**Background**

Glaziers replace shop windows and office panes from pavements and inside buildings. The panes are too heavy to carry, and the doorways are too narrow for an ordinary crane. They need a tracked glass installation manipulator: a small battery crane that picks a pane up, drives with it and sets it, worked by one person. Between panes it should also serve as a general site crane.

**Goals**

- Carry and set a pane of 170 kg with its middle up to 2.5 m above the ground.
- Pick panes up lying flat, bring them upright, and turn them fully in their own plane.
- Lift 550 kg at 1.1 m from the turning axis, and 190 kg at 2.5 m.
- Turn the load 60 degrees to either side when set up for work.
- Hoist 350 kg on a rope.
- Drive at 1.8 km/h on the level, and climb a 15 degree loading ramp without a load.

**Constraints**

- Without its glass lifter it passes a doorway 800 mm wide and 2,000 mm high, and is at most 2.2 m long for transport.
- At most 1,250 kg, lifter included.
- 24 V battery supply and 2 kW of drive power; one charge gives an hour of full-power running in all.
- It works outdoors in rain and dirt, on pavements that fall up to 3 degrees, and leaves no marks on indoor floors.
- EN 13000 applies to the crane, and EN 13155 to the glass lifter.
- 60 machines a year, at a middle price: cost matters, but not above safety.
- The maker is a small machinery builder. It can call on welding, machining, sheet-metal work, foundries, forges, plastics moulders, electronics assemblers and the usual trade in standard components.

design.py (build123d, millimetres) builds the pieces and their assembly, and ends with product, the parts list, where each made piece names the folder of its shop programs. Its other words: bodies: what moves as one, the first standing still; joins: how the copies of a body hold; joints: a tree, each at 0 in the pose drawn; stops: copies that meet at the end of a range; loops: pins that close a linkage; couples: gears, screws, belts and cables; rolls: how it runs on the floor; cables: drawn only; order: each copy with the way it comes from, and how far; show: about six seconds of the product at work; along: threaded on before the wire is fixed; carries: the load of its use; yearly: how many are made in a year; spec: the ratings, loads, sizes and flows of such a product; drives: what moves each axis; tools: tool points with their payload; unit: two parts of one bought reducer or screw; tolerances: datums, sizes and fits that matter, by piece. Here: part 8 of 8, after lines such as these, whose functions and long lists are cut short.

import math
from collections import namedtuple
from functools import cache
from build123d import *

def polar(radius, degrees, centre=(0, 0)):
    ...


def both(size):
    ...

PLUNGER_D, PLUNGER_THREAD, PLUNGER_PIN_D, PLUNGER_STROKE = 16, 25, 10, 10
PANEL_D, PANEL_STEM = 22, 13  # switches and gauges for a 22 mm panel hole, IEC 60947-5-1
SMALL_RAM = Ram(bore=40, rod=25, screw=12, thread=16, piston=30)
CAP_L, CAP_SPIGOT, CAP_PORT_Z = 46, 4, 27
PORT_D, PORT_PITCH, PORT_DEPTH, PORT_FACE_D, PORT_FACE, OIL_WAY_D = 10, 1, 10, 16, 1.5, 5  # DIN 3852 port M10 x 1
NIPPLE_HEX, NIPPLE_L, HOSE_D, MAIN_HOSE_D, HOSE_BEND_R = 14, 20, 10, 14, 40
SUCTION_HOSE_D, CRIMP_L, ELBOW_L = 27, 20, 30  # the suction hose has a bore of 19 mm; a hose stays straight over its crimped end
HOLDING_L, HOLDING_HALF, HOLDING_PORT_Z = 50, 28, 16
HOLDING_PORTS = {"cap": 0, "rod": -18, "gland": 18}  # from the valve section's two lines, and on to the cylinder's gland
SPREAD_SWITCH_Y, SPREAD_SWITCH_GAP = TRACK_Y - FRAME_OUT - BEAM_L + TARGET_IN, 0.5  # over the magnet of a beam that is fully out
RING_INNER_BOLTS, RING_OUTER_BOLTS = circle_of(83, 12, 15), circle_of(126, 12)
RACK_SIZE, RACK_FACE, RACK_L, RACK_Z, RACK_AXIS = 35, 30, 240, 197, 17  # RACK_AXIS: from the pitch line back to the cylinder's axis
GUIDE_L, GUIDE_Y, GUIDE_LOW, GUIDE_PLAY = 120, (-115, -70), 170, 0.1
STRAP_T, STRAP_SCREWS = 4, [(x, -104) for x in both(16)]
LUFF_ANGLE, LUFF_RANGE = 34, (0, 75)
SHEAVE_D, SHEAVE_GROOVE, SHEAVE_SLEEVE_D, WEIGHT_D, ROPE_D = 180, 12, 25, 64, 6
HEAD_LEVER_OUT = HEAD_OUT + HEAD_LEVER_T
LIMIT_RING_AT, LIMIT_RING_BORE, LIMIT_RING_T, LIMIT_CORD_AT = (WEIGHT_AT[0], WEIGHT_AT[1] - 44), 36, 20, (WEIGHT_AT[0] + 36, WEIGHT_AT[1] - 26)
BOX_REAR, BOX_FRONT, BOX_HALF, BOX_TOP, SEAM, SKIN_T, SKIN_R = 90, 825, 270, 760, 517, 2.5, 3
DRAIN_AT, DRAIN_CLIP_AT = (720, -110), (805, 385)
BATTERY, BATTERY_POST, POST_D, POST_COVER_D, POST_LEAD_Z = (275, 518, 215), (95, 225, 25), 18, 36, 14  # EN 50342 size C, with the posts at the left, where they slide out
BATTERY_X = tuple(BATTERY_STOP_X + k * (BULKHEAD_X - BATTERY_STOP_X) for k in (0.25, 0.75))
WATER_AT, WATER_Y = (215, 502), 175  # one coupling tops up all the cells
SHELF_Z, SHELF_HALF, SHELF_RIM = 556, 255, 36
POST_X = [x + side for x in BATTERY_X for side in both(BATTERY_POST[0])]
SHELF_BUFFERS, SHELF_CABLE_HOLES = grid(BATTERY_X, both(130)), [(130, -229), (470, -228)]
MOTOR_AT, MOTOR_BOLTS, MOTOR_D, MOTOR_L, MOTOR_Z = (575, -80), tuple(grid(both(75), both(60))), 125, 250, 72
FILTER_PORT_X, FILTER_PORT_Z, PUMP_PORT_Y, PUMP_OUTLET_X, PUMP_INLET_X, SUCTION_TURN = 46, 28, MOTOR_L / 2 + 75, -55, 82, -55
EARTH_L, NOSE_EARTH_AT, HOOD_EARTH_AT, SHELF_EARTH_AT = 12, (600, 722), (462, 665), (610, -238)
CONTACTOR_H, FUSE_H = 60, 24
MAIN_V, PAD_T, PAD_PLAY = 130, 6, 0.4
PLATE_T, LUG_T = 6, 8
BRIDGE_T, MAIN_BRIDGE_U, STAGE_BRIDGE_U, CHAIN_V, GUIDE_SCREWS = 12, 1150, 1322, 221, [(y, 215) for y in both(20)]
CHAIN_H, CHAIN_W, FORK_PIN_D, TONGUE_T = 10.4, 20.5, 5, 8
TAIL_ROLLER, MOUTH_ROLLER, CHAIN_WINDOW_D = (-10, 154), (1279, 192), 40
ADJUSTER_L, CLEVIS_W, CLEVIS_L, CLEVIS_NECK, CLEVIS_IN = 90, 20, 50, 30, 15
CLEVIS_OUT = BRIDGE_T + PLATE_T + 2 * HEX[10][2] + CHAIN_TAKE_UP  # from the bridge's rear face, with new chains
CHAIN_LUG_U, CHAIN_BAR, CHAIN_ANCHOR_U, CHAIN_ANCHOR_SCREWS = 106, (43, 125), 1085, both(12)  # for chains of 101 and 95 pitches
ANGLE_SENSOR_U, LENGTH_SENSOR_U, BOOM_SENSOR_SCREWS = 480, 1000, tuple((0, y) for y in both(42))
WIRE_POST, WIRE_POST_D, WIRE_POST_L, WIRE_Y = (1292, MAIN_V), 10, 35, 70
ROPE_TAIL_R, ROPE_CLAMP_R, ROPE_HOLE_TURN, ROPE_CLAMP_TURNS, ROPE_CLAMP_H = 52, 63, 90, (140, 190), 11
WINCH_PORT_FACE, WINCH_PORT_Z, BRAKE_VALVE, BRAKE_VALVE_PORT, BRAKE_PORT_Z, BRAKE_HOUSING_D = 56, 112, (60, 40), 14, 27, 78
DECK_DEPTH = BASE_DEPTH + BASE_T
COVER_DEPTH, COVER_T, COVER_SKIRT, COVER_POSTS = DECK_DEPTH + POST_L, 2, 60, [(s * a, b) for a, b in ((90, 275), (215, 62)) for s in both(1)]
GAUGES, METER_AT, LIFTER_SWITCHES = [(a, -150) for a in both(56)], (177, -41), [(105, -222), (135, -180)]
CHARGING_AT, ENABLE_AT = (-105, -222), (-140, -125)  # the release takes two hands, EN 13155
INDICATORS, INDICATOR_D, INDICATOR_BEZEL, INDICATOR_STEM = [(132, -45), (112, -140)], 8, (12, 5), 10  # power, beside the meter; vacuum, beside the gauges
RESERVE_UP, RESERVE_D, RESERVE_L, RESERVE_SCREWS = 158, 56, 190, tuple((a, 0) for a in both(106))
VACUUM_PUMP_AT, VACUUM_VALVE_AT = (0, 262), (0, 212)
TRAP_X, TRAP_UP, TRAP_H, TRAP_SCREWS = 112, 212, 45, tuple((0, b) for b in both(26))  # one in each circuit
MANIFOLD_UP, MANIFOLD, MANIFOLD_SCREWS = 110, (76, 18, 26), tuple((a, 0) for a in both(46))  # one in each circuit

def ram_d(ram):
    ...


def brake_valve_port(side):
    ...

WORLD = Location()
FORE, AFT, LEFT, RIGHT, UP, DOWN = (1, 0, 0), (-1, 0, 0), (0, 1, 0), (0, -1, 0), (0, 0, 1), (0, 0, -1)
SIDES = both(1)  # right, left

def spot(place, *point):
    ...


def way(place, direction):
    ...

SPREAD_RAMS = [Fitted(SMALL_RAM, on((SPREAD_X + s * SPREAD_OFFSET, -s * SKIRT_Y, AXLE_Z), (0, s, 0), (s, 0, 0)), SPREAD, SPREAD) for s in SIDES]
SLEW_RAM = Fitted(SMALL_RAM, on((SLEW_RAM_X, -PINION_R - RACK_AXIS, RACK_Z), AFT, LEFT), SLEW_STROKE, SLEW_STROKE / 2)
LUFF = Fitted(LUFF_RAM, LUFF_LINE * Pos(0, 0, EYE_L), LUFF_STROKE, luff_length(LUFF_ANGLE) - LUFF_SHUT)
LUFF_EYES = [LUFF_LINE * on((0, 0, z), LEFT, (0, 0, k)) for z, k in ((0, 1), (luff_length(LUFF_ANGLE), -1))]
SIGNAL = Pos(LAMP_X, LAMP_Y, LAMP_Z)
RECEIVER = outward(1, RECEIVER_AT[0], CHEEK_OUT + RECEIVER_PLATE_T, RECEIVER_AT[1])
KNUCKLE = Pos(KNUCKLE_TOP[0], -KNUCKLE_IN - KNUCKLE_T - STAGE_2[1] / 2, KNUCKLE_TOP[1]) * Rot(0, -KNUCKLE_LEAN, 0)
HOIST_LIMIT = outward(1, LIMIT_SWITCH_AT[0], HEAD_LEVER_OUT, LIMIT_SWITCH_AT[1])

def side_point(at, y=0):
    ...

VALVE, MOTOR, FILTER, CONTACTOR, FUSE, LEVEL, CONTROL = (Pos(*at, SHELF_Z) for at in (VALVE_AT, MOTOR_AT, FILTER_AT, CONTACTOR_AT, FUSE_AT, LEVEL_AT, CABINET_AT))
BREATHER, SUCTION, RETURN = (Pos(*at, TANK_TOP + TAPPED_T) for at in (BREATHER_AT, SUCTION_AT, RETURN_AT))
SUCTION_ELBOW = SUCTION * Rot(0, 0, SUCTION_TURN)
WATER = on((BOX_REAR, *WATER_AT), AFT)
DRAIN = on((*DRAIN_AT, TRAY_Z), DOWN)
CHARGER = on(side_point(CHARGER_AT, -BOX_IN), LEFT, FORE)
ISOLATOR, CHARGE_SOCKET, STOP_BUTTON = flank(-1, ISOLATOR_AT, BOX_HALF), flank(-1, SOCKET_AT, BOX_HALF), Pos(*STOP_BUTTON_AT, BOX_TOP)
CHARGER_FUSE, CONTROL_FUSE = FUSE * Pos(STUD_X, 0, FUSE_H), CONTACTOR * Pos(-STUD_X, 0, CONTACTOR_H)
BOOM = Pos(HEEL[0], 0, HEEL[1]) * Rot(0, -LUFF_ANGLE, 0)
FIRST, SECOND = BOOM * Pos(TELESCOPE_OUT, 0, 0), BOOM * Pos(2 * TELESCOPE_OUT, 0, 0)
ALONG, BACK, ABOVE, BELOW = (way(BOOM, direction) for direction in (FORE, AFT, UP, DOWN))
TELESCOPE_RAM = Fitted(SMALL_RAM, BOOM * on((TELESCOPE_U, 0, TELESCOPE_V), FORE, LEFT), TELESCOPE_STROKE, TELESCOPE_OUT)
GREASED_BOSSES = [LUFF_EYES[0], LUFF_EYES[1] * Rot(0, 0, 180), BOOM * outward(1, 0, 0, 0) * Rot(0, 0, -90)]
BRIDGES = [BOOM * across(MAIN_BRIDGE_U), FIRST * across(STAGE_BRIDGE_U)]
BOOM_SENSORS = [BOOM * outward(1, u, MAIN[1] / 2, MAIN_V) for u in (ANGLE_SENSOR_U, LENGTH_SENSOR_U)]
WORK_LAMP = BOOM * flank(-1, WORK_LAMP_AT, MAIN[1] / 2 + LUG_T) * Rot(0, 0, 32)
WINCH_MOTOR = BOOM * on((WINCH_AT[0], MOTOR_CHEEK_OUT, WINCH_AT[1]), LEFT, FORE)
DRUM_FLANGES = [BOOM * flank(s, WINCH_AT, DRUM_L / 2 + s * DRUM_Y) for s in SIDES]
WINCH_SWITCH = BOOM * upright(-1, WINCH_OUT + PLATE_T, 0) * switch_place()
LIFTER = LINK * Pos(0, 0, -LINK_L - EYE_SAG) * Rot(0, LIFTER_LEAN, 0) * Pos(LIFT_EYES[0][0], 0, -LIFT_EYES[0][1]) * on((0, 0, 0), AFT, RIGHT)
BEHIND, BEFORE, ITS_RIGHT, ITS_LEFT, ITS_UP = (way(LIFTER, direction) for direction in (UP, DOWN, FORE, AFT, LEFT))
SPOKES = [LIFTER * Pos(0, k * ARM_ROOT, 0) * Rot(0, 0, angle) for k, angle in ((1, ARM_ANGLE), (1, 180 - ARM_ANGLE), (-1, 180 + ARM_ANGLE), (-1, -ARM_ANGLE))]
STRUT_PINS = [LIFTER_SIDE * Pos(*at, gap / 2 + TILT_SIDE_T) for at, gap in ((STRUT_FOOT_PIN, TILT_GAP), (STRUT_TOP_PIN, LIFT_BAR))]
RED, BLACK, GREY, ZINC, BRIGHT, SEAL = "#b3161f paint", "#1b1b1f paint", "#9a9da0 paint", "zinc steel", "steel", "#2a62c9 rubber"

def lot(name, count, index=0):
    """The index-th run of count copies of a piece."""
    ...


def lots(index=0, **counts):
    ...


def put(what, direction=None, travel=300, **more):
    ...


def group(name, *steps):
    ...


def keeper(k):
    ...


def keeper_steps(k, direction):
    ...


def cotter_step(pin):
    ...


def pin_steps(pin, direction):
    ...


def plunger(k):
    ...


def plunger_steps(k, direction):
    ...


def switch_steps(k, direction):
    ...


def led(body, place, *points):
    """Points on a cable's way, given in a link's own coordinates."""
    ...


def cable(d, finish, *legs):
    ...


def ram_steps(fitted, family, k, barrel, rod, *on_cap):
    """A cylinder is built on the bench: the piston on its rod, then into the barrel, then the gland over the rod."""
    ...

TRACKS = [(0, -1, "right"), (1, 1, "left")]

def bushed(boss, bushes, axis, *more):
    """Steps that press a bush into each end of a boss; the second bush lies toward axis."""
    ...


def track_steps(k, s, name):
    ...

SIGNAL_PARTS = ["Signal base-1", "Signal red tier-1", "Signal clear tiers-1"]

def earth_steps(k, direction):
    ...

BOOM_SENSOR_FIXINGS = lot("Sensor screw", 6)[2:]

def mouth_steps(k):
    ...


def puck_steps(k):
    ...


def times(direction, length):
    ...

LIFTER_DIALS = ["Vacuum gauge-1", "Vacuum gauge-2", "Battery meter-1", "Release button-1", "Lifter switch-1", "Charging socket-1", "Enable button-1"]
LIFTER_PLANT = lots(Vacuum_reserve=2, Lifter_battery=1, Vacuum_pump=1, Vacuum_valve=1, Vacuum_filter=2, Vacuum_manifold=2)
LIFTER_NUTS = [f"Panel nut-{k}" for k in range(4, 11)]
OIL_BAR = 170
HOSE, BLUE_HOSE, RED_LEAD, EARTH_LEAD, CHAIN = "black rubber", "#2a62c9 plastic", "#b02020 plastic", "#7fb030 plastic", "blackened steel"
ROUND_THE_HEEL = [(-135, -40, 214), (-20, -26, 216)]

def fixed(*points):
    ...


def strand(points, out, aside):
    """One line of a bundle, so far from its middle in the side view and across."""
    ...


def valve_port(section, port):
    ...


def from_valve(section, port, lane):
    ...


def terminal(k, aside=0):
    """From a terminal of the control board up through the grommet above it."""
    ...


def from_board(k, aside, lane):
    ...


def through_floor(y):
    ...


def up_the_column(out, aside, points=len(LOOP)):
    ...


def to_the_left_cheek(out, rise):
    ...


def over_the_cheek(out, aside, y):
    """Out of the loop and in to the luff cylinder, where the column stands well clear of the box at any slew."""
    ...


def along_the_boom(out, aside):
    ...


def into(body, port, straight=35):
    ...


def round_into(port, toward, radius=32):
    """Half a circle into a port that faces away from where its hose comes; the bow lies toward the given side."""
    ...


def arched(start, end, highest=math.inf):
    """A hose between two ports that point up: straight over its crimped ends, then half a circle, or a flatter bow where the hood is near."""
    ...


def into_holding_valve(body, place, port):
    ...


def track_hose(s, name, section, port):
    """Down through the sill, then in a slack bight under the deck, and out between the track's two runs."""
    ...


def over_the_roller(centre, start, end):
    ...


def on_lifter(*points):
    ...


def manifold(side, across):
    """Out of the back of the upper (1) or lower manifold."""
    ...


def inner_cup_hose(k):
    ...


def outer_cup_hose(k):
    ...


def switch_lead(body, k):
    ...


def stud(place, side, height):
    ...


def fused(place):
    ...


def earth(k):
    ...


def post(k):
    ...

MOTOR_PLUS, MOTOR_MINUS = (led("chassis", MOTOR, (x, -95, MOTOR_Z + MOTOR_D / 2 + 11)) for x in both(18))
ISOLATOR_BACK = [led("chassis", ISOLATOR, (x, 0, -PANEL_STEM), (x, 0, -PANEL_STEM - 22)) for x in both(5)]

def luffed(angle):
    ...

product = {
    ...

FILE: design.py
    "drives": [
        # 8 cm3 at 170 bar give 21.6 N m at the rotor and 540 behind the reducer, half of it from standstill; the brake holds 375 there; 2.2 km/h
        *[{"joint": f"{name} track", "by": [f"Travel motor-{k + 1}", f"Travel rotor-{k + 1}"], "rated": 260, "peak": 400, "speed": 300, "brake": True} for k, s,
          name in TRACKS],
        *[{"joint": f"{name} spread", "by": [f"Spread barrel-{k + 1}", f"Spread rod-{k + 1}"], "rated": 13000, "peak": 21000, "speed": 40, "brake": True} for k, s,
          name in TRACKS],
        # the same cylinder; on the pinion's 60 mm radius it gives 780 N m and 8 degrees a second
        {"joint": "slew rack", "by": ["Slew barrel-1", "Slew rod-1"], "rated": 13000, "peak": 21000, "speed": 8.5, "brake": True},
        # 60 mm bore at 170 bar: 48 kN, on a lever of 250 mm with the boom level
        {"joint": "luff cylinder", "by": ["Luff barrel-1", "Luff rod-1"], "rated": 44000, "peak": 48000, "speed": 17, "brake": True},
        {"joint": "telescope", "by": ["Telescope barrel-1", "Telescope rod-1"], "rated": 19000, "peak": 21000, "speed": 70, "brake": True},
        # 160 cm3 at 170 bar: 420 kg on the top layer of rope
        {"joint": "winch", "by": ["Winch motor-1", "Winch shaft-1"], "rated": 320, "peak": 390, "speed": 200, "brake": True},
    ],
    # Electrics
    #   24 V, 100 A: two batteries of 12 V in series - fuse 150 A - isolator - contactor - pump motor, in 25 mm2 cable; the charger feeds the batteries ahead of the isolator,
    #     through a 30 A fuse.
    #   230 V, 3.5 A: inlet - charger, which has its own fuse. The inlet's earth goes to the charger, and to a stud each on nose, hood and shelf.
    #   24 V, 10 A: behind the isolator through a 20 A fuse to the control board (J1) and its 10 A blade fuse.
    #   24 V, 7 A, through the stop loop (J2, in 1.5 mm2): stop button, the receiver's stop relay and the charger's interlock contact in series. It feeds the
    #     contactor coil of 0.5 A, and dump valve and sixteen spool coils of 0.8 A, each on a self-protected low-side switch (J5 to J13).
    #     When it opens, the pump stops, the spools centre, lock and counterbalance valves shut, and the spring brakes of tracks and winch vent through their
    #     shuttle valves and open spools to the tank and come on, whatever the controller does.
    #     The pump motor's thermal cut-out lies in series with the contactor's coil.
    #   24 V, 2 A fuse: the three tiers of the signal column and the work lamp, on the same switches (J3, J4); the red tier also sounds the overload warning, EN 13000.
    #   24 V, 2 A fuse: radio receiver and level sensor, which are on CAN (J14).
    #   24 V, 1 A fuse, and 5 V, 0.2 A from the board's converter (J15): slew angle, lift pressure, the position switches of both tracks and of the ballast,
    #     and by the boom's harness boom angle, boom length and winch switch. A position switch closes only over its magnet, so a broken lead, a switch that has backed off
    #     and a ballast that has been taken off all read as "not out".
    #   The controller gives the full load chart, with 190 kg to 2.5 m and 160 kg at full reach, only with both tracks and the ballast out, and otherwise the chart for tracks in and no ballast. It moves a track in only
    #     with the boom centred, and with the ballast in it slews 50 degrees at most, short of the grab rail.
    #   It stops the luff at 0 degrees, above the cylinder's end; if the boom sinks under that, or the lift pressure is less than the empty boom's, it only luffs up and retracts.
    #   The hoist limit switch reports by radio to the receiver, and so on CAN. With the rope reeved, an open switch or a lost signal stops hoisting, telescoping out and luffing down;
    #     with the head stowed, the winch only creeps, for reeving.
    #   Lifter, 12 V, 5 A: its own battery with fuse - switch - vacuum switches and valves - vacuum pump; battery meter and charging socket.
    #     The valves' release coils are fed through the release button and the enable button in series, 260 mm apart.
    #   The leads to what sits on hood and nose have slack, and all but the isolator's a plug, so that the covers come off
    "cables": [
        # Oil: tank - pumps - filter - valve block - return filter
        cable(SUCTION_HOSE_D, HOSE, led("chassis", SUCTION_ELBOW, (-35, 0, 20), (-35 - CRIMP_L, 0, 20)), fixed((662, -124, 721), (657, -90, 720), (657, -44, 707), (657, -10, 675), (657, 24, 642)),
              led("chassis", MOTOR, *[(PUMP_INLET_X, PUMP_PORT_Y - ELBOW_L - y, MOTOR_Z) for y in (CRIMP_L, 0)])),
        cable(MAIN_HOSE_D, HOSE, arched(spot(MOTOR, PUMP_OUTLET_X, PUMP_PORT_Y, MOTOR_Z + ELBOW_L), spot(FILTER, FILTER_PORT_X, 0, FILTER_PORT_Z + ELBOW_L))),
        cable(MAIN_HOSE_D, HOSE, arched(spot(FILTER, -FILTER_PORT_X, 0, FILTER_PORT_Z + ELBOW_L), valve_port(8, 1)[0][1])),
        cable(MAIN_HOSE_D, HOSE, valve_port(8, -1), fixed((236, 212, 715), (282, 236, 732), (380, 246, 730), (480, 244, 728), (560, 200, 721)),
              led("chassis", RETURN, (-100, 0, 16), (-50, 0, 16))),
        cable(HOSE_D, HOSE, into("chassis", DRAIN, 8)[::-1], fixed((745, -110, 245), (785, -118, 255), (803, -150, 281), (805, -235, 284), (806, -274, 298)),
              fixed(*[(DRAIN_CLIP_AT[0], -BOX_HALF - 12, z) for z in (340, 400)])),
        # Oil to the undercarriage
        *[track_hose(s, name, section, port) for (_, s, name), section in zip(TRACKS, (3, 7)) for port in both(1)],
        cable(HOSE_D, HOSE, from_valve(4, 1, 110), through_floor(110), fixed((135, 100, 255), (300, 70, 235), (440, 50, 205)), into("chassis", SLEW_RAM.ports[0])),
        cable(HOSE_D, HOSE, from_valve(4, -1, 122), through_floor(122), fixed((135, 112, 245), (225, 80, 210)), into("chassis", SLEW_RAM.ports[1])),
        cable(HOSE_D, HOSE, from_valve(6, 1, -62), through_floor(-112), fixed((140, -122, 255), (330, -124, 230), (430, -110, 180)), round_into(SPREAD_RAMS[1].ports[0], (0, 2, 1))),
        cable(HOSE_D, HOSE, from_valve(5, -1, -73), through_floor(-126), fixed((140, -134, 250), (225, -134, 200), (277, -132, 170)), round_into(SPREAD_RAMS[0].ports[1], (0, -1, 1))[3:]),
        cable(HOSE_D, HOSE, from_valve(5, 1, 134), through_floor(134), fixed((140, 132, 250), (225, 110, 205), (275, 118, 168)), round_into(SPREAD_RAMS[0].ports[0], (0, -1, 1))[3:]),
        cable(HOSE_D, HOSE, from_valve(6, -1, 146), through_floor(146), fixed((132, 132, 260), (200, 128, 245), (420, 132, 185)), round_into(SPREAD_RAMS[1].ports[1], (0, 1, 1), 27)),

        # Oil to the crane
        cable(HOSE_D, HOSE, from_valve(2, 1, -95), over_the_cheek(-17, -6, 0), into_holding_valve("luff barrel", LUFF.ports[0], "cap")),
        cable(HOSE_D, HOSE, from_valve(2, -1, -84), over_the_cheek(-17, 6, -14), into_holding_valve("luff barrel", LUFF.ports[0], "rod")),
        cable(HOSE_D, HOSE, into_holding_valve("luff barrel", LUFF.ports[0], "gland")[::-1],
              led("luff barrel", LUFF.ports[1], *[(ELBOW_L + x, y, HOLDING_PORT_Z - PORT_FACE) for x, y in ((110, HOLDING_PORTS["gland"]), (CRIMP_L, 0), (0, 0))])),
        cable(HOSE_D, HOSE, from_valve(1, 1, -106), along_the_boom(-6, 6), led("boom", BOOM, (420, -14, 208), (500, 30, 212), (548, 66, 168), (552, 66, 70)),
              into_holding_valve("boom", TELESCOPE_RAM.ports[0], "cap")),
        cable(HOSE_D, HOSE, from_valve(1, -1, -117), along_the_boom(6, 6), led("boom", BOOM, (420, -12, 224), (515, 35, 224), (570, 68, 168), (572, 68, 55)),
              into_holding_valve("boom", TELESCOPE_RAM.ports[0], "rod")),
        cable(HOSE_D, HOSE, into_holding_valve("boom", TELESCOPE_RAM.ports[0], "gland")[::-1], led("boom", BOOM, (620, 42, 43), (1026, 52, 32), (1116, 86, 26), (1171, 100, 25)),
              into("boom", TELESCOPE_RAM.ports[1], 30)),
        *[cable(HOSE_D, HOSE, from_valve(0, port, -134 + 6 * port), along_the_boom(6 * port, -6),
                led("boom", BOOM, (440, -32, 222 + 7 * port), (560, 40, 290 + 7 * port), (650, 140 + 12 * port, 398 + 4 * port)),
                into("boom", WINCH_MOTOR * brake_valve_port(port), 45)) for port in both(1)],
        cable(6, HOSE, led("boom", WINCH_MOTOR, *[(0, -WINCH_PORT_FACE - 30, WINCH_PORT_Z - BRAKE_VALVE[0] / 2 - z) for z in (0, 24)],
                           *[(0, -BRAKE_HOUSING_D / 2 - out, BRAKE_PORT_Z) for out in (16, 0)])),  # from the shuttle valve to the brake
        # Leaf chains that pull the second stage out and in; the length sensor's wire
        cable(CHAIN_H, CHAIN, led("boom", BRIDGES[0], *[(0, CHAIN_V, CLEVIS_OUT + CLEVIS_L + u) for u in (0, 10)]),
              over_the_roller(MOUTH_ROLLER, 90, -90), led("second stage", SECOND, *[(CHAIN_LUG_U + u, 0, 163) for u in (35, 25)])),
        cable(CHAIN_H, CHAIN, led("boom", BOOM, *[(CHAIN_ANCHOR_U - u, 0, 184) for u in (40, 50)]), over_the_roller(TAIL_ROLLER, 90, 270),
              led("second stage", SECOND, *[(CHAIN_BAR[0] - u, 0, CHAIN_BAR[1]) for u in (17, 7)])),
        cable(1, BRIGHT, led("boom", BOOM, *[(LENGTH_SENSOR_U + u, WIRE_Y, MAIN_V) for u in (45, 55)]),
              led("first stage", FIRST, *[(WIRE_POST[0] - u, WIRE_Y, MAIN_V) for u in (15, 0)])),
        # The winch rope's tail, through the flange and under its clamps; the batteries' watering hose
        cable(ROPE_D, CHAIN, led("drum", DRUM_FLANGES[0], *[(*polar(ROPE_TAIL_R, ROPE_HOLE_TURN), z) for z in (0, PLATE_T)],
                                 *[(*polar(ROPE_TAIL_R, turn), PLATE_T + ROPE_D / 2) for turn in range(ROPE_HOLE_TURN + 15, ROPE_CLAMP_TURNS[1] + 30, 17)])),
        cable(6, BLUE_HOSE, led("chassis", WATER, (0, 0, -PANEL_STEM)), fixed((112, WATER_AT[0] - 3, 513), (135, 196, 520), (175, WATER_Y, 519), (BATTERY_X[0] - 40, WATER_Y, 520))),
        cable(6, BLUE_HOSE, fixed((BATTERY_X[0] + 40, WATER_Y, 520), (BATTERY_X[1] - 40, WATER_Y, 520))),
        # The hoist limit's cord, slack while its ring is stowed
        cable(2, BRIGHT, led("ballast", HOIST_LIMIT, (0, -25, 15), (0, -60, 17), (22, -128, 24), (52, -90, 32)),
              led("ballast", WORLD, *[side_point(LIMIT_CORD_AT, HEAD_LEVER_OUT + LIMIT_RING_T + out) for out in (10, 0)])),
        # Power
        cable(10, RED_LEAD, post(0), fixed((POST_X[0], 150, 531), (POST_X[0], -120, 531), (140, -198, 528), (*SHELF_CABLE_HOLES[0], SHELF_Z - 2), (140, -232, 592), (175, -217, 612)), stud(FUSE, -1, FUSE_H)),
        cable(10, RED_LEAD, stud(FUSE, 1, FUSE_H), fixed((295, -240, 600), (385, -236, 604)), ISOLATOR_BACK[0][::-1]),
        cable(10, RED_LEAD, ISOLATOR_BACK[1], fixed((410, -200, 652), (355, -204, 664)), stud(CONTACTOR, -1, CONTACTOR_H)),
        cable(10, RED_LEAD, stud(CONTACTOR, 1, CONTACTOR_H), fixed((410, -182, 680), (500, -175, 712)), MOTOR_PLUS),
        cable(10, HOSE, MOTOR_MINUS, fixed((585, -222, 700), (500, -230, 640), (*SHELF_CABLE_HOLES[1], SHELF_Z + 6), (505, -228, 533), (580, -205, 534), (615, -120, 530),
                                                (POST_X[3] - 4, 150, 528)), post(3)[::-1]),
        cable(10, HOSE, post(1), post(2)[::-1]),
        cable(8, HOSE, led("chassis", CHARGE_SOCKET, (0, 30, 0), (0, 30, -14)), fixed((520, -246, 655), (450, -244, 698)), led("chassis", CHARGER, (116, 0, 24))),
        cable(4, EARTH_LEAD, led("chassis", CHARGE_SOCKET, (4, 33, 0), (4, 33, -14)), fixed((596, -244, 660), (602, -238, 705)), earth(0)),
        cable(4, EARTH_LEAD, earth(0), fixed((565, -236, 712), (490, -236, 680)), earth(1)),
        cable(4, EARTH_LEAD, earth(0), fixed((622, -238, 700), (*SHELF_EARTH_AT, 610)), earth(2)),
        cable(5, RED_LEAD, led("chassis", CHARGER, (-60, 36, 24), (-58, 54, 44)), fused(CHARGER_FUSE)),
        cable(5, HOSE, led("chassis", CHARGER, (116, -20, 30), (160, -24, 40)), fixed((560, -200, 728)), MOTOR_MINUS),
        # Control
        cable(4, RED_LEAD, terminal(4, -5), fixed((400, -130, 700), (345, -165, 685)), fused(CONTROL_FUSE)),
        cable(4, HOSE, terminal(4, 0), fixed((520, -110, 725), (580, -160, 728)), MOTOR_MINUS),
        cable(6, HOSE, terminal(5), fixed((472, 90, 688), (478, 165, 688), (470, 208, 712)), led("chassis", STOP_BUTTON, (0, 0, -PANEL_STEM - 14), (0, 0, -PANEL_STEM))),
        cable(6, HOSE, from_board(5, -7, -165), to_the_left_cheek(-13, 0), led("column", WORLD, (-66, 108, 930)), led("column", RECEIVER, (-25, -42, 25))),
        cable(6, HOSE, terminal(5, 7), fixed((450, -90, 690), (425, -200, 686)), led("chassis", CHARGER, (136, 20, 34), (116, 20, 30))),
        cable(5, HOSE, terminal(3), fixed((368, 10, 700), (360, -110, 685), (348, -165, 630)), led("chassis", CONTACTOR, (0, 22, 45))),
        cable(5, HOSE, led("chassis", CONTACTOR, (18, 22, 45), (22, 40, 46)), fixed((395, -135, 610), (450, -128, 622)),
              led("chassis", MOTOR, *[(-MOTOR_D / 2 - out, -55, MOTOR_Z) for out in (CRIMP_L, 0)])),  # two cores, from the coil through the motor's thermal cut-out
        cable(9, HOSE, terminal(1), led("chassis", VALVE, (112, -60, 135), (84, -90, 100), (82, -90, 56))),
        cable(9, HOSE, terminal(2), led("chassis", VALVE, (60, -30, 172), (-50, -30, 172), (-82, -10, 110), (-82, -10, 56))),
        cable(5, HOSE, terminal(6, -5), fixed((455, -60, 690), (430, -150, 640)), led("chassis", LEVEL, (0, 0, 22))),
        cable(5, HOSE, from_board(7, 5, 98), through_floor(101), fixed((140, 80, 258), (150, 55, 215), (112, 30, 172), (70, 15, 140), (15, 0, 135)),
              fixed((0, 0, GUIDE_LOW - STRAP_T - 8))),
        *[cable(4, HOSE, from_board(7, 8 - 16 * k, s * 56), through_floor(s * 100), fixed((150, s * 90, 266), (290, s * 50, 258), (450, s * 24, 280), (515, s * 20, 281), (560, -s * SPREAD_SWITCH_Y, 255)), switch_lead("chassis", k))
          for k, s in enumerate((1, -1))],
        cable(4, HOSE, from_board(7, 0, -158), to_the_left_cheek(0, 16)[:-1], led("column", WORLD, (-100, 135, 790), (-124, 162, 852)), switch_lead("column", 2)),
        cable(4, HOSE, from_board(7, 2, -153), over_the_cheek(-26, 0, -26), led("luff barrel", LUFF.ports[0], (-70, -42, 16), (-30, -HOLDING_HALF, 16))),
        cable(6, HOSE, from_board(0, 0, -146), up_the_column(6, -15, 5), led("column", SIGNAL, (2, 2, -50), (0, 0, -PANEL_STEM))),
        cable(6, HOSE, from_board(6, 5, -189), to_the_left_cheek(-6, 8), led("column", WORLD, (-58, 108, 930)), led("column", RECEIVER, (-35, -42, 25))),
        cable(8, HOSE, from_board(7, -4, -148), up_the_column(15, 0), led("boom", BOOM, strand(ROUND_THE_HEEL, 15, 0)[0], (0, 20, 203), (250, 30, 204),
                                                                          (325, 54, 202), (385, 60, 168)), led("boom", BOOM_SENSORS[0], (22, 0, 12))),
        cable(5, HOSE, led("boom", BOOM_SENSORS[0], (-22, 0, 12), (-60, -12, 26), (-130, -20, 34), (-250, -10, 10)), led("boom", BOOM_SENSORS[1], (45, 0, 14))),
        cable(5, HOSE, led("boom", BOOM_SENSORS[1], (0, 33, 35), (8, 66, 30)), led("boom", BOOM, (1000, 30, 215), (1010, -70, 212), (1030, -96, 250)),
              led("boom", WINCH_SWITCH, (-8, -15, 18))),
        cable(5, HOSE, from_board(0, 6, -143), up_the_column(15, 8), led("boom", BOOM, strand(ROUND_THE_HEEL, 15, 8)[0], (0, 28, 203), (250, 38, 204),
                                                                         (325, 62, 202), (395, 66, 145), (440, 70, 70)),
              led("boom", BOOM, (490, 70, -2), (540, 20, -24), (555, -30, -60)), led("boom", WORK_LAMP, (-152, 8, 2), (-135, 0, 5))),
        # Vacuum, in two circuits, for the inner and the outer cups: cups - manifold with gauge - filter - valve - reserve - check valve - pump.
        # To grip, the valve opens the cups to the reserve; to release, it shuts the reserve off and lets air into the cups. Without current it stays as it is.
        *[hose(k) for hose in (inner_cup_hose, outer_cup_hose) for k in range(4)],
        cable(8, BLUE_HOSE, manifold(1, -6), on_lifter((-18, 132, 100), (-60, 176, 101), (-100, 194, 101), (-TRAP_X, TRAP_UP - 9, DECK_DEPTH + TRAP_H))),
        cable(8, BLUE_HOSE, on_lifter((0, MANIFOLD[1] / 2 - MANIFOLD_UP, 52), (-8, -70, 66), (-34, -10, 76), (-14, 60, 76), (4, 104, 84), (12, 134, 100), (55, 178, 101),
                                      (100, 196, 101), (TRAP_X, TRAP_UP - 9, DECK_DEPTH + TRAP_H))),
        *[cable(8, BLUE_HOSE, on_lifter((s * TRAP_X, TRAP_UP + 9, DECK_DEPTH + TRAP_H), (s * 98, 220, 101), (s * 62, 215, 101), (s * 48, VACUUM_VALVE_AT[1], 82)))
          for s in SIDES],
        cable(8, BLUE_HOSE, on_lifter((-12, VACUUM_VALVE_AT[1], 82), (-12, 200, 102), (-12, 176, 104), (-12, RESERVE_UP + 4, 94))),
        cable(8, BLUE_HOSE, on_lifter((12, VACUUM_VALVE_AT[1], 82), (10, 198, 102), (2, 150, 103), (10, 116, 92), (14, 84, 77), (36, 5, 76), (22, -70, 76),
                                      (12, -104, 76), (10, RESERVE_D / 2 - RESERVE_UP, 68))),
        cable(8, BLUE_HOSE, on_lifter((-36, RESERVE_UP + 6, 94), (-34, 184, 106), (-31, 228, 106), (-30, VACUUM_PUMP_AT[1] - 16, 95))),
        cable(8, BLUE_HOSE, on_lifter((84, 8 - RESERVE_UP, 93), (92, -122, 100), (112, -40, 97), (104, 62, 97), (72, 130, 106), (36, 190, 106), (30, 228, 106),
                                      (30, VACUUM_PUMP_AT[1] - 16, 95))),
        cable(4, BLUE_HOSE, on_lifter((*GAUGES[0], 101), (-62, -130, 96), (-70, 0, 97), (-56, 90, 96), (-44, 104, 76), (-MANIFOLD[0] / 2, MANIFOLD_UP, 58))),
        cable(4, BLUE_HOSE, on_lifter((*GAUGES[1], 101), (50, -130, 95)), manifold(-1, 30)[::-1]),
        cable(4, HOSE, on_lifter((-75, -215, 75), (-100, -218, 80), (*CHARGING_AT, 101))),
        cable(5, HOSE, on_lifter((75, -215, 75), (110, -200, 75), (132, -183, 85), (*LIFTER_SWITCHES[1], 101))),
        cable(5, HOSE, on_lifter((*LIFTER_SWITCHES[1], 101), (146, -150, 96), (150, -80, 104), (146, 80, 104), (122, 165, 90), (84, 194, 72),
                                 (58, VACUUM_VALVE_AT[1], 66))),
        cable(5, HOSE, on_lifter((-58, VACUUM_VALVE_AT[1], 66), (-78, 230, 66), (-58, VACUUM_PUMP_AT[1] - 14, 66))),
        cable(4, HOSE, on_lifter((*LIFTER_SWITCHES[1], 101), (122, -200, 90), (*LIFTER_SWITCHES[0], 101))),
        cable(4, HOSE, on_lifter((*LIFTER_SWITCHES[0], 101), (86, -192, 96), (0, -186, 98), (-100, -178, 97), (-128, -144, 94), (*ENABLE_AT, 101))),
        cable(4, HOSE, on_lifter((*ENABLE_AT, 101), (-146, -100, 98), (-150, -70, 104), (-146, 80, 104), (-122, 165, 90), (-84, 194, 72), (-58, VACUUM_VALVE_AT[1] - 8, 66))),
        cable(4, HOSE, on_lifter((*LIFTER_SWITCHES[1], 101), (160, -150, 96), (172, -80, 96), (*METER_AT, 101))),
        cable(3, HOSE, on_lifter((*METER_AT, 101), (156, -42, 94), (136, -44, 98), (*INDICATORS[0], COVER_DEPTH + COVER_T - INDICATOR_STEM))),
        cable(3, HOSE, on_lifter((*LIFTER_SWITCHES[1], 101), (124, -160, 94), (113, -143, 98), (*INDICATORS[1], COVER_DEPTH + COVER_T - INDICATOR_STEM))),
    ],
    "order": [
        put("Sill-1"), put(lot("Sill cap", 2)[0], AFT, 20), put(lot("Sill cap", 2)[1], FORE, 20),
        *[put(sleeve, DOWN, 20) for sleeve in lots(Sleeve=2, Front_sleeve=2)], put("Sill-2", UP, 20), put("Sill cap-3", AFT, 20), put("Sill cap-4", FORE, 20),
        put(["Deck-1", *lot("Hose duct", 2)], UP, 120), put("Slew anchor-1", UP, 150), put(lot("Skirt", 2), DOWN, 150), put("Belly plate-1", DOWN, 20),
        put(lot("Bearer", 2), UP, 20), put([f"Grease nipple-{k}" for k in range(4, 12, 2)], UP, 20), put([f"Grease nipple-{k}" for k in range(5, 12, 2)], DOWN, 20),
        *[step for track in TRACKS for step in track_steps(*track)],
        *ram_steps(SLEW_RAM, "Ram", 3, "Slew barrel-1", "Slew rod-1"),
        put("@Slew barrel-1", (math.cos(math.radians(16)), 0, math.sin(math.radians(16))), 500,
            turn={"at": (RACK_L / 2, 0, RACK_Z - ram_d(SMALL_RAM) / 2), "axis": RIGHT, "angle": 16}),
        put("Ram washer-1", FORE, 400), put("Slew ram bolt-1", FORE, 400), put("Hose nipple-3", path=[(0, 20, 0), (-60, 0, 0), (0, 0, 150)]),
        put("Rack stud-1", AFT, 400), put("Slew rack-1", AFT, 400), put("Rack guide-1", path=[(0, -25, 0), (0, 0, -200)]), put(lots(Guide_screw=3, Guide_dowel=2), DOWN, 120),
        put("Sensor strap-1", DOWN, 120), put(lot("Strap screw", 2), DOWN, 120), put("Slew sensor-1", DOWN, 120), put(lot("Sensor screw", 2), DOWN, 120),
        *switch_steps(1, UP), *switch_steps(2, UP),
        put("Inner ring bed-1", in_place="poured"), put(["Slewing ring inner-1", "Slewing ring outer-1"], UP, 100), put(lot("Ring screw", 12), UP, 100),
        *[step for k, s, name in TRACKS for step in (put(f"@{name} frame", (0, s, 0), 500), put(lot("Yoke bolt", 2, k), (0, s, 0), 150))],
        group("column", put("Column flange-1"), put("Column back-1", UP, 20), put("Column cheek-1", RIGHT, 20), put("Column cheek-2", LEFT, 20),
              put("Slew pinion-1", DOWN, 30), put(lots(Pinion_screw=6, Pinion_dowel=4), UP, 800), put("Slew magnet-1", DOWN, 20)),
        put("Outer ring bed-1", in_place="poured"), put("@column", UP, 200),
        *[put(bolt, path=[(0, 0, 50), (3 * x, 3 * y, 0)]) for bolt, (x, y) in zip(lot("Column bolt", 12), RING_OUTER_BOLTS)],
        group("cap eye", put("Column boss-1"), put("Cap eye-1", LEFT, 100)),
        group("luff eye", *bushed("Rod boss-1", lot("Luff bush", 2, 1), LEFT, put("Luff eye-1", LEFT, 100)), put("Luff stud-1", way(LUFF_EYES[1], FORE), 40),
              put("Grease nipple-2", way(GREASED_BOSSES[1], LEFT), 40)),
        *ram_steps(LUFF, "Luff", 1, "Luff barrel-1", "Luff rod-1", put("@cap eye", way(LUFF.at, DOWN), 40), *bushed(None, lot("Luff bush", 2), LEFT),
                   put("Grease nipple-1", way(GREASED_BOSSES[0], LEFT), 40)),
        group("luff cylinder", put("@Luff barrel-1"), put("@luff eye", LUFF.axis, 40), put("Holding valve-2", way(LUFF.at, FORE), 30)),
        put("@luff cylinder", FORE, 300), put("Column pin-1", LEFT, 150), *keeper_steps(1, RIGHT),
        *[step for k, out in enumerate((RIGHT, LEFT)) for step in (
            put(lot("Arm stud", 4, k), times(out, -1), 45), put(lot("Arm washer", 4, k), out, 30),
            *[put(lots(4 * k + n, Arm_roller=1, Arm_roller_race=1), out, 30) for n in range(4)],
            put(lots(k, Arm_guide_plate=1, Arm_guide_washer=1), out, 30), put(lot("Arm stud washer", 4, k), out, 20), put(lot("Arm guide bolt", 4, k), out, 50))],
        group("angled section", put("Knuckle socket-1"), put("Knuckle cheek-1", RIGHT, 20), put("Knuckle cheek-2", LEFT, 20),
              put("Knuckle arm-1", way(KNUCKLE, DOWN), 200),
              put(lot("Knuckle bolt", 3), LEFT, 100), put(lot("Knuckle nut", 3), RIGHT, 30), put("Knuckle spigot-1", way(KNUCKLE, UP), 300)),
        group("sheave", put("Head sheave-1"), put("Sheave sleeve-1", LEFT, 40)),
        group("hook weight", put("Weight core-1"), put("Hook weight-1", RIGHT, 20), put("Hook weight-2", LEFT, 20), put("Sheave sleeve-2", DOWN, 60),
              put("Hook bolt-1", RIGHT, 80), put("Head nut-2", LEFT, 30)),
        group("winch head", put("Head plate-1"), put("Head spigot-1", FORE, 20), put(lot("Head cheek", 2), AFT, 20), put("@sheave", AFT, 220),
              put("Head lever-1", RIGHT, 20),
              put("@hook weight", AFT, 100), put("Head lever-2", LEFT, 20), put(["Head bolt-1", "Weight bolt-1"], RIGHT, 100),
              put(["Limit ring-1", "Hoist limit switch-1"], LEFT, 50), put(["Head nut-1", "Weight nut-1", *lot("Limit switch screw", 2)], LEFT, 50)),
        group("ballast", put("Ballast core-1"), *[put(f"{slab}-{k + 1}", out, 20) for k, out in enumerate((RIGHT, LEFT))
                                                  for slab in ("Inner slab", "Ballast arm", "Outer slab")],
              put("Switch magnet-3", LEFT, 20), put(lot("Tie rod", 2), LEFT, 500), put(lot("Tie lock nut", 2), LEFT, 30), put(lot("Tie nut", 2), RIGHT, 120), put("@angled section", RIGHT, 120),
              put(lot("Tie lock nut", 2, 1), RIGHT, 30),
              put("@winch head", AFT, 150), *pin_steps("Head pin-1", LEFT)),
        put("@ballast", AFT, 300), put(lot("Arm stop screw", 2), RIGHT, 150), put(lot("Arm stop screw", 2, 1), LEFT, 150), *plunger_steps(1, LEFT),
        *switch_steps(3, LEFT),
        group("signal column", put("Lamp bracket-1"), put(SIGNAL_PARTS, UP, 30), put("Panel nut-1", DOWN, 80)), put("@signal column", RIGHT, 100),
        put(lot("Bracket screw", 2), RIGHT, 150),
        group("tray", put("Box floor-1"), put("Box rear wall-1", AFT, 20), put("Floor rim-1", RIGHT, 20), put(["Bulkhead-1", "Battery stop-1"], UP, 50),
              put(lot("Floor stud", 4), DOWN, 20), put("Water coupling-1", AFT, 30), put("Panel nut-11", FORE, 30),
              put(lots(Wall_trim=1, Floor_trim=2), in_place="opened")),
        put("@tray", UP, 100), put(lot("Floor nut", 2), path=[times(DOWN, 80), times(AFT, 140), times(DOWN, 200)]), put(lot("Floor nut", 2, 1), DOWN, 30),
        group("shelf", put("Shelf-1"), *earth_steps(3, UP), put(lots(Shelf_trim=2, Shelf_grommet=2), in_place="opened"), put(lot("Buffer", 4), DOWN, 40),
              put("Pump motor-1", UP, 30), put("Gear pumps-1", LEFT, 30), put(lot("Pump screw", 2), LEFT, 200),
              put(["Valve block-1", "Pressure filter-1", "Contactor-1", "Main fuse-1", "Level sensor-1", "Cabinet-1"], UP, 200),
              put(lots(Shelf_bolt=8, Filter_screw=2, Unit_screw=10), UP, 200),
              put(lot("Shelf nut", 8), DOWN, 40), put(["Charger fuse-1", "Control fuse-1"], UP, 40),
              put("Control board-1", UP, 100), put(lot("Board screw", 4), UP, 100), put("Cabinet lid-1", UP, 100), put(lot("Cabinet lid screw", 4), UP, 100)),
        put("@shelf", UP, 300), put(lot("Shelf screw", 3), path=[(-14, 0, 0), (0, 0, 300)]), put(lot("Shelf screw", 3, 1), FORE, 200),
        *[put(battery, LEFT, 600) for battery in lot("Battery", 2)], put(lot("Post cover", 4), path=[times(UP, BATTERY_POST[2] + 2), times(LEFT, 80)]),
        put("Side rail-1", LEFT, 30), put(lot("Side rail bolt", 2), LEFT, 30),
        group("tank", put("Tank back-1"), put("Tank front-1", UP, 20), put("Tank end-1", RIGHT, 20), put("Tank end-2", LEFT, 20), put("Tank lid-1", UP, 20),
              put(lots(Tank_stud=4, Drain_nipple=1), DOWN, 30),
              put(["Breather-1", "Suction pipe-1", "Return filter-1"], UP, 400), put(lot("Filter screw", 2, 1), UP, 60)),
        put("@tank", UP, 300), put(lot("Floor nut", 4, 1), DOWN, 30),
        group("nose", put("Nose skin-1"), put("Nose right side-1", RIGHT, 20), put("Nose left side-1", LEFT, 20), put("Seam hoop-1", AFT, 60),
              put(lot("Top screw", 2), UP, 20),
              put(["Seam strip-1", "Charge socket-1", "Drain clip-1"], RIGHT, 20), put("Seam strip-2", LEFT, 20), put(lots(Strip_screw=2, Socket_screw=2), RIGHT, 50),
              put(lot("Strip screw", 2, 1), LEFT, 20), put(lot("Buffer", 2, 2), FORE, 20), put(lot("Buffer nut", 2), AFT, 30), put(lot("Nose nut", 3), LEFT, 30),
              *earth_steps(1, LEFT)),
        put("@nose", FORE, 400),
        group("hood", put("Hood-1"), put(["Hood eye-1", "Emergency stop button-1"], UP, 30), *earth_steps(2, LEFT), put("Charger-1", LEFT, 50),
              put("Corner strip-1", RIGHT, 20), put(lots(Charger_screw=4, Corner_screw=2, Isolator=1, Rail_clip=2), RIGHT, 40), put(lot("Corner nut", 2), LEFT, 30),
              put(["Panel nut-2", *lot("Rail clip screw", 2)], LEFT, 80), put("Panel nut-3", DOWN, 60), put("Grab rail-1", AFT, 520), put("Rail knob-1", AFT, 40),
              put("Rail plug-1", FORE, 20)),
        put("@hood", UP, 500), put(lot("Top screw", 2, 1), UP, 30), put(lot("Side screw", 7), RIGHT, 40), put(lot("Side screw", 7, 1), LEFT, 40),
        group("second stage", put("Second stage tube-1"), put("Tip plate-1", RIGHT, 20), put("Tip plate-2", LEFT, 20), put("Chain lug-1", ABOVE, 20),
              put("Chain bar-1", BACK, 80), *puck_steps(1)),
        group("first stage", put("First stage tube-1"), put("Stage collar-1", RIGHT, 20), put("Stage bridge-1", ABOVE, 70), put("Stage collar-2", LEFT, 20),
              put("Wire post-1", LEFT, 20),
              put("Tail roller-1", path=[times(BELOW, 20), times(BACK, 150)]), put("Tail axle-1", LEFT, 100), *puck_steps(0), put("@second stage", ALONG, 1200),
              *mouth_steps(1),
              put("Mouth roller-1", ABOVE, 100), put("Mouth axle-1", LEFT, 100), *keeper_steps(7, RIGHT)),
        *ram_steps(TELESCOPE_RAM, "Ram", 4, "Telescope barrel-1", "Telescope rod-1", put("Barrel mouth-1", ALONG, 20)),
        group("hand extension", put("Hand extension-1"), put("Extension sleeve-1", ALONG, 70), *pin_steps("Extension pin-1", LEFT)),
        group("drum", put("Drum tube-1"), put("Drum flange-1", RIGHT, 20), put("Drum flange-2", LEFT, 20), put("Drum boss-1", RIGHT, 60),
              put("Drum hub-1", LEFT, 80), put("Drum bush-1", RIGHT, 40),
              put(lot("Rope clamp", 2), RIGHT, 30), put(lot("Rope clamp screw", 2), RIGHT, 40), put("Winch rope-1", in_place="wound")),
        group("winch frame", put("Winch foot-1"), put(["Winch cap cheek-1", "Winch motor cheek-1"], ABOVE, 20)),
        group("winch motor", put(["Winch motor-1", "Winch shaft-1"]), put("Winch key-1", ALONG, 100)),
        group("chain adjuster", put("Chain adjuster-1"), put("Chain adjuster nut-3", ALONG, ADJUSTER_L)),
        group("boom", put("Main tube-1"), put("Heel cover-1", BACK, 30), put(["Telescope anchor-1", "Barrel hanger-1"], BELOW, 20),
              put(["Main bridge-1", "Lifting lug-1", *lots(Winch_pad=2, Clamp_plate=2)], ABOVE, 20),
              put([*lot("Stow peg", 2), "Stay lug-1", "Work lamp lug-1", "Main collar-1"], RIGHT, 20), put("Heel plate-1", RIGHT, 80),
              put(["Heel plate-2", "Main collar-2"], LEFT, 20),
              put("Column boss-2", LEFT, 130), *bushed(None, lot("Heel bush", 2), LEFT), put("Grease nipple-3", BACK, 200),
              put(["Grease nipple-12", "Grease nipple-13"], RIGHT, 20), put(["Grease nipple-14", "Grease nipple-15"], LEFT, 20),
              put("@Telescope barrel-1", ALONG, 1000), *[put(copy, path=[times(BACK, 60), times(BELOW, 150)]) for copy in ("Ram washer-2", "Telescope ram bolt-1")],
              put("Holding valve-1", LEFT, 60),
              put("Rod eye stud-1", ALONG, 50), put("Rod eye-1", ALONG, 50), put("@first stage", ALONG, 1200), put(lot("Eye spacer", 2), BELOW, 60),
              put("Rod eye pin-1", LEFT, 100), *keeper_steps(8, RIGHT),
              put("Chain anchor-1", path=[times(ALONG, 200), times(ABOVE, 150)]), put(lot("Chain anchor bolt", 2), ABOVE, 60),
              *mouth_steps(0), put("@chain adjuster", BACK, 80), *[put(nut, ALONG, 60) for nut in lot("Chain adjuster nut", 2)], put("Chain clevis-1", ALONG, 60),
              put("Work lamp-1", RIGHT, 60), put("Work lamp screw-1", RIGHT, 60), put("@hand extension", RIGHT, 80), *[cotter_step(peg) for peg in lot("Stow peg", 2)],
              put(lot("Hose clamp", 2), ABOVE, 60), put(lot("Hose clamp bolt", 2), ABOVE, 60), put(["Boom angle sensor-1", "Boom length sensor-1"], LEFT, 30),
              put(BOOM_SENSOR_FIXINGS, LEFT, 80),
              put("Winch base-1", ABOVE, 100), put("@winch frame", ABOVE, 100), put(lot("Winch bolt", 4), ABOVE, 350), put("@drum", ABOVE, 350),
              put("Winch cap-1", RIGHT, 60),
              put(lot("Winch cap screw", 3), RIGHT, 40), put("@winch motor", LEFT, 100), put(lot("Winch motor screw", 2), LEFT, 180), put(lot("Winch tie", 3), ABOVE, 120),
              put(["Winch guard-1", "Switch arm-1"], RIGHT, 30), put("Winch stay-1", RIGHT, 50), put("Winch lever-1", RIGHT, 30),
              put([*lots(Winch_tie_bolt=3, Winch_lever_screw=2, Switch_arm_screw=2, Stay_bolt=1)], RIGHT, 50),
              put([*lot("Winch tie bolt", 3, 1), "Stay bolt-2"], LEFT, 200), put("Winch brake valve-1", ABOVE, 30), put(lot("Brake valve screw", 2), ABOVE, 70),
              put(["Winch switch-1", "Rope feeler-1"], path=[times(RIGHT, 3), (300, 0, 150)]), put(lot("Winch switch screw", 2), RIGHT, 60)),
        put("@boom", UP, 400), put(["Column pin-2", "Boom pin-1"], LEFT, 200), *keeper_steps(2, RIGHT), *keeper_steps(3, RIGHT),
        put("Receiver plate-1", LEFT, 50), put(lot("Bracket screw", 2, 1), LEFT, 50), put("Radio receiver-1", LEFT, 50), put(lot("Receiver screw", 2), LEFT, 80),
        put(["Hook eye-1", "Hook-1"], DOWN, 100), put("Hook pin-1", LEFT, 100), *keeper_steps(4, RIGHT), *pin_steps("Tip pin-1", LEFT),
        *[group(f"cup {k + 1}", put(f"Suction cup-{k + 1}"), put(f"Cup bridge-{k + 1}", BEHIND, 30), put([*lot("Cup bolt", 4, k), ring], BEHIND, 40))
          for k, ring in enumerate(lots(Thin_cup_ring=4, Thick_cup_ring=4))],
        group("lower cover", put("Lower cover-1"), put([*LIFTER_DIALS, *lot("Indicator lamp", 2)], BEHIND, 30), put(LIFTER_NUTS, BEFORE, 80)),
        group("lifter frame", put("Lifter base-1"), put(lots(Lifter_hub=1, Arm_socket=4, Side_socket=2, Rail_strut=2), BEHIND, 100), put("Lifter spider-1", BEHIND, 40),
              put(lots(Index_disc=1, Rail_post=2), BEHIND, 30),
              put("Hand rail-1", BEHIND, 40), put("Hand rail-2", BEHIND, 40), *bushed(None, lot("Hub bush", 2), BEHIND),
              *pin_steps("Socket pin-1", times(ITS_UP, -1)), *pin_steps("Socket pin-2", ITS_UP),
              *[put(f"Cup arm-{k + 1}", way(spoke, FORE), 200) for k, spoke in enumerate(SPOKES)], *[put(f"@cup {k + 1}", BEFORE, 60) for k in range(8)],
              put(lots(Inner_cup_sleeve=4, Outer_cup_sleeve=4), BEHIND, 160), put(lot("Cup washer", 8), BEHIND, 30),
              put(lot("Outer cup bolt", 4), BEHIND, 80), put(lot("Inner cup bolt", 4), BEHIND, 160), put([*LIFTER_PLANT, *lot("Cover post", 8)], BEHIND, 150),
              put(lot("Plant screw", 18), BEHIND, 150),
              put(["Upper cover-1"], BEHIND, 120), put("@lower cover", BEHIND, 120), put(lot("Cover screw", 8), BEHIND, 40)),
        group("lift bar", put("Lift bar-1"), put("Lift head-1", BEFORE, 20), put("Strut lug-1", ITS_RIGHT, 20), put("Strut lug-2", ITS_LEFT, 20)),
        group("tilt yoke", put("Tilt back plate-1"), put(lot("Tilt side", 2), BEHIND, 20), put("Tilt stop-1", ITS_LEFT, 100)),

        group("lifter", put("@lifter frame"), put("@tilt yoke", BEHIND, 40), put("Spindle-1", BEFORE, 150), put("Pin keeper-6", BEHIND, 150),
              put(keeper(6)[1:], BEHIND, 150), put(plunger(2), BEHIND, 160),
              put("@lift bar", ITS_UP, 260), put("Tilt pin-1", ITS_RIGHT, 100), *keeper_steps(5, ITS_LEFT), put(["Tilt strut-1", "Tilt strut rod-1"], BEHIND, 80),
              put(lot("Strut pin", 2), ITS_LEFT, 100), put("Strut shim-1", ITS_RIGHT, 20), put(lot("Strut clip", 2), way(STRUT_PINS[0], AFT), 20)),
        group("link", put("Link plate-1"), put(lot("Link sleeve", 2), ITS_LEFT, 20)),
        group("lifter on its link", put("@lifter"), put("@link", ITS_RIGHT, 60)),
        put("@lifter on its link", ITS_RIGHT, 40), put("Link plate-2", ITS_LEFT, 40), put(lot("Link bolt", 2), ITS_RIGHT, 80), put(lot("Link nut", 2), ITS_LEFT, 40),
    ],
    # The dowel holes are reamed through flange and pinion hub, and through deck and rack guide, while they are bolted together; each piece's program reams its own
    "tolerances": {"together": [["Column flange", "Slew pinion"], ["Deck", "Rack guide"]]},
    "rolls": {"along": FORE, "wheels": [[f"{name} track", f"Sprocket-{k + 1}"] for k, _, name in TRACKS]},
    # The crane is rated for 550 kg retracted, 190 kg at 2.5 m and 160 kg at full reach; the load listed is the lifter's pane
    "tools": [{"on": "Lifter base-1", "at": spot(LIFTER, 0, 0, 0), "payload_kg": 170}],
    "carries": [{"on": lot("Suction cup", 8), "newtons": 1670}],
    "show": [
        {"move": {**luffed(52), "telescope": 250, "rotation lock": PLUNGER_STROKE, "winch": 90}, "seconds": 1.4},
        {"move": {"slew rack": -40, "rotation": 90}, "seconds": 1.2},
        {"move": {"slew rack": 0, "rotation": 0, "winch": 0}, "seconds": 1.2},
        {"move": {"tilt strut": -45, "rotation lock": 0}, "seconds": 0.8},
        {"move": {**luffed(LUFF_ANGLE), "telescope": 0, "tilt strut": 0}, "seconds": 1.2},
        {"move": {"roll": 350, "right spread": -110, "left spread": -110}, "seconds": 1.2},
    ],
    "spec": {
        "grams": 1090000, "volts": 24, "watts": 2000,
        "loads": [{"in": barrel, "bar": OIL_BAR} for barrel in ("Luff barrel-1", "Telescope barrel-1", "Slew barrel-1", *lot("Spread barrel", 2))],
        "flows": [{"of": "hydraulic oil", "bar": OIL_BAR, "in": spot(SLEW_RAM.ports[0], 0, 0, NIPPLE_L - 2),
                   "out": spot(SLEW_RAM.at, 0, 0, CAP_L + CAP_SPIGOT + SLEW_RAM.out / 2), "bore": 4}],
    },
}
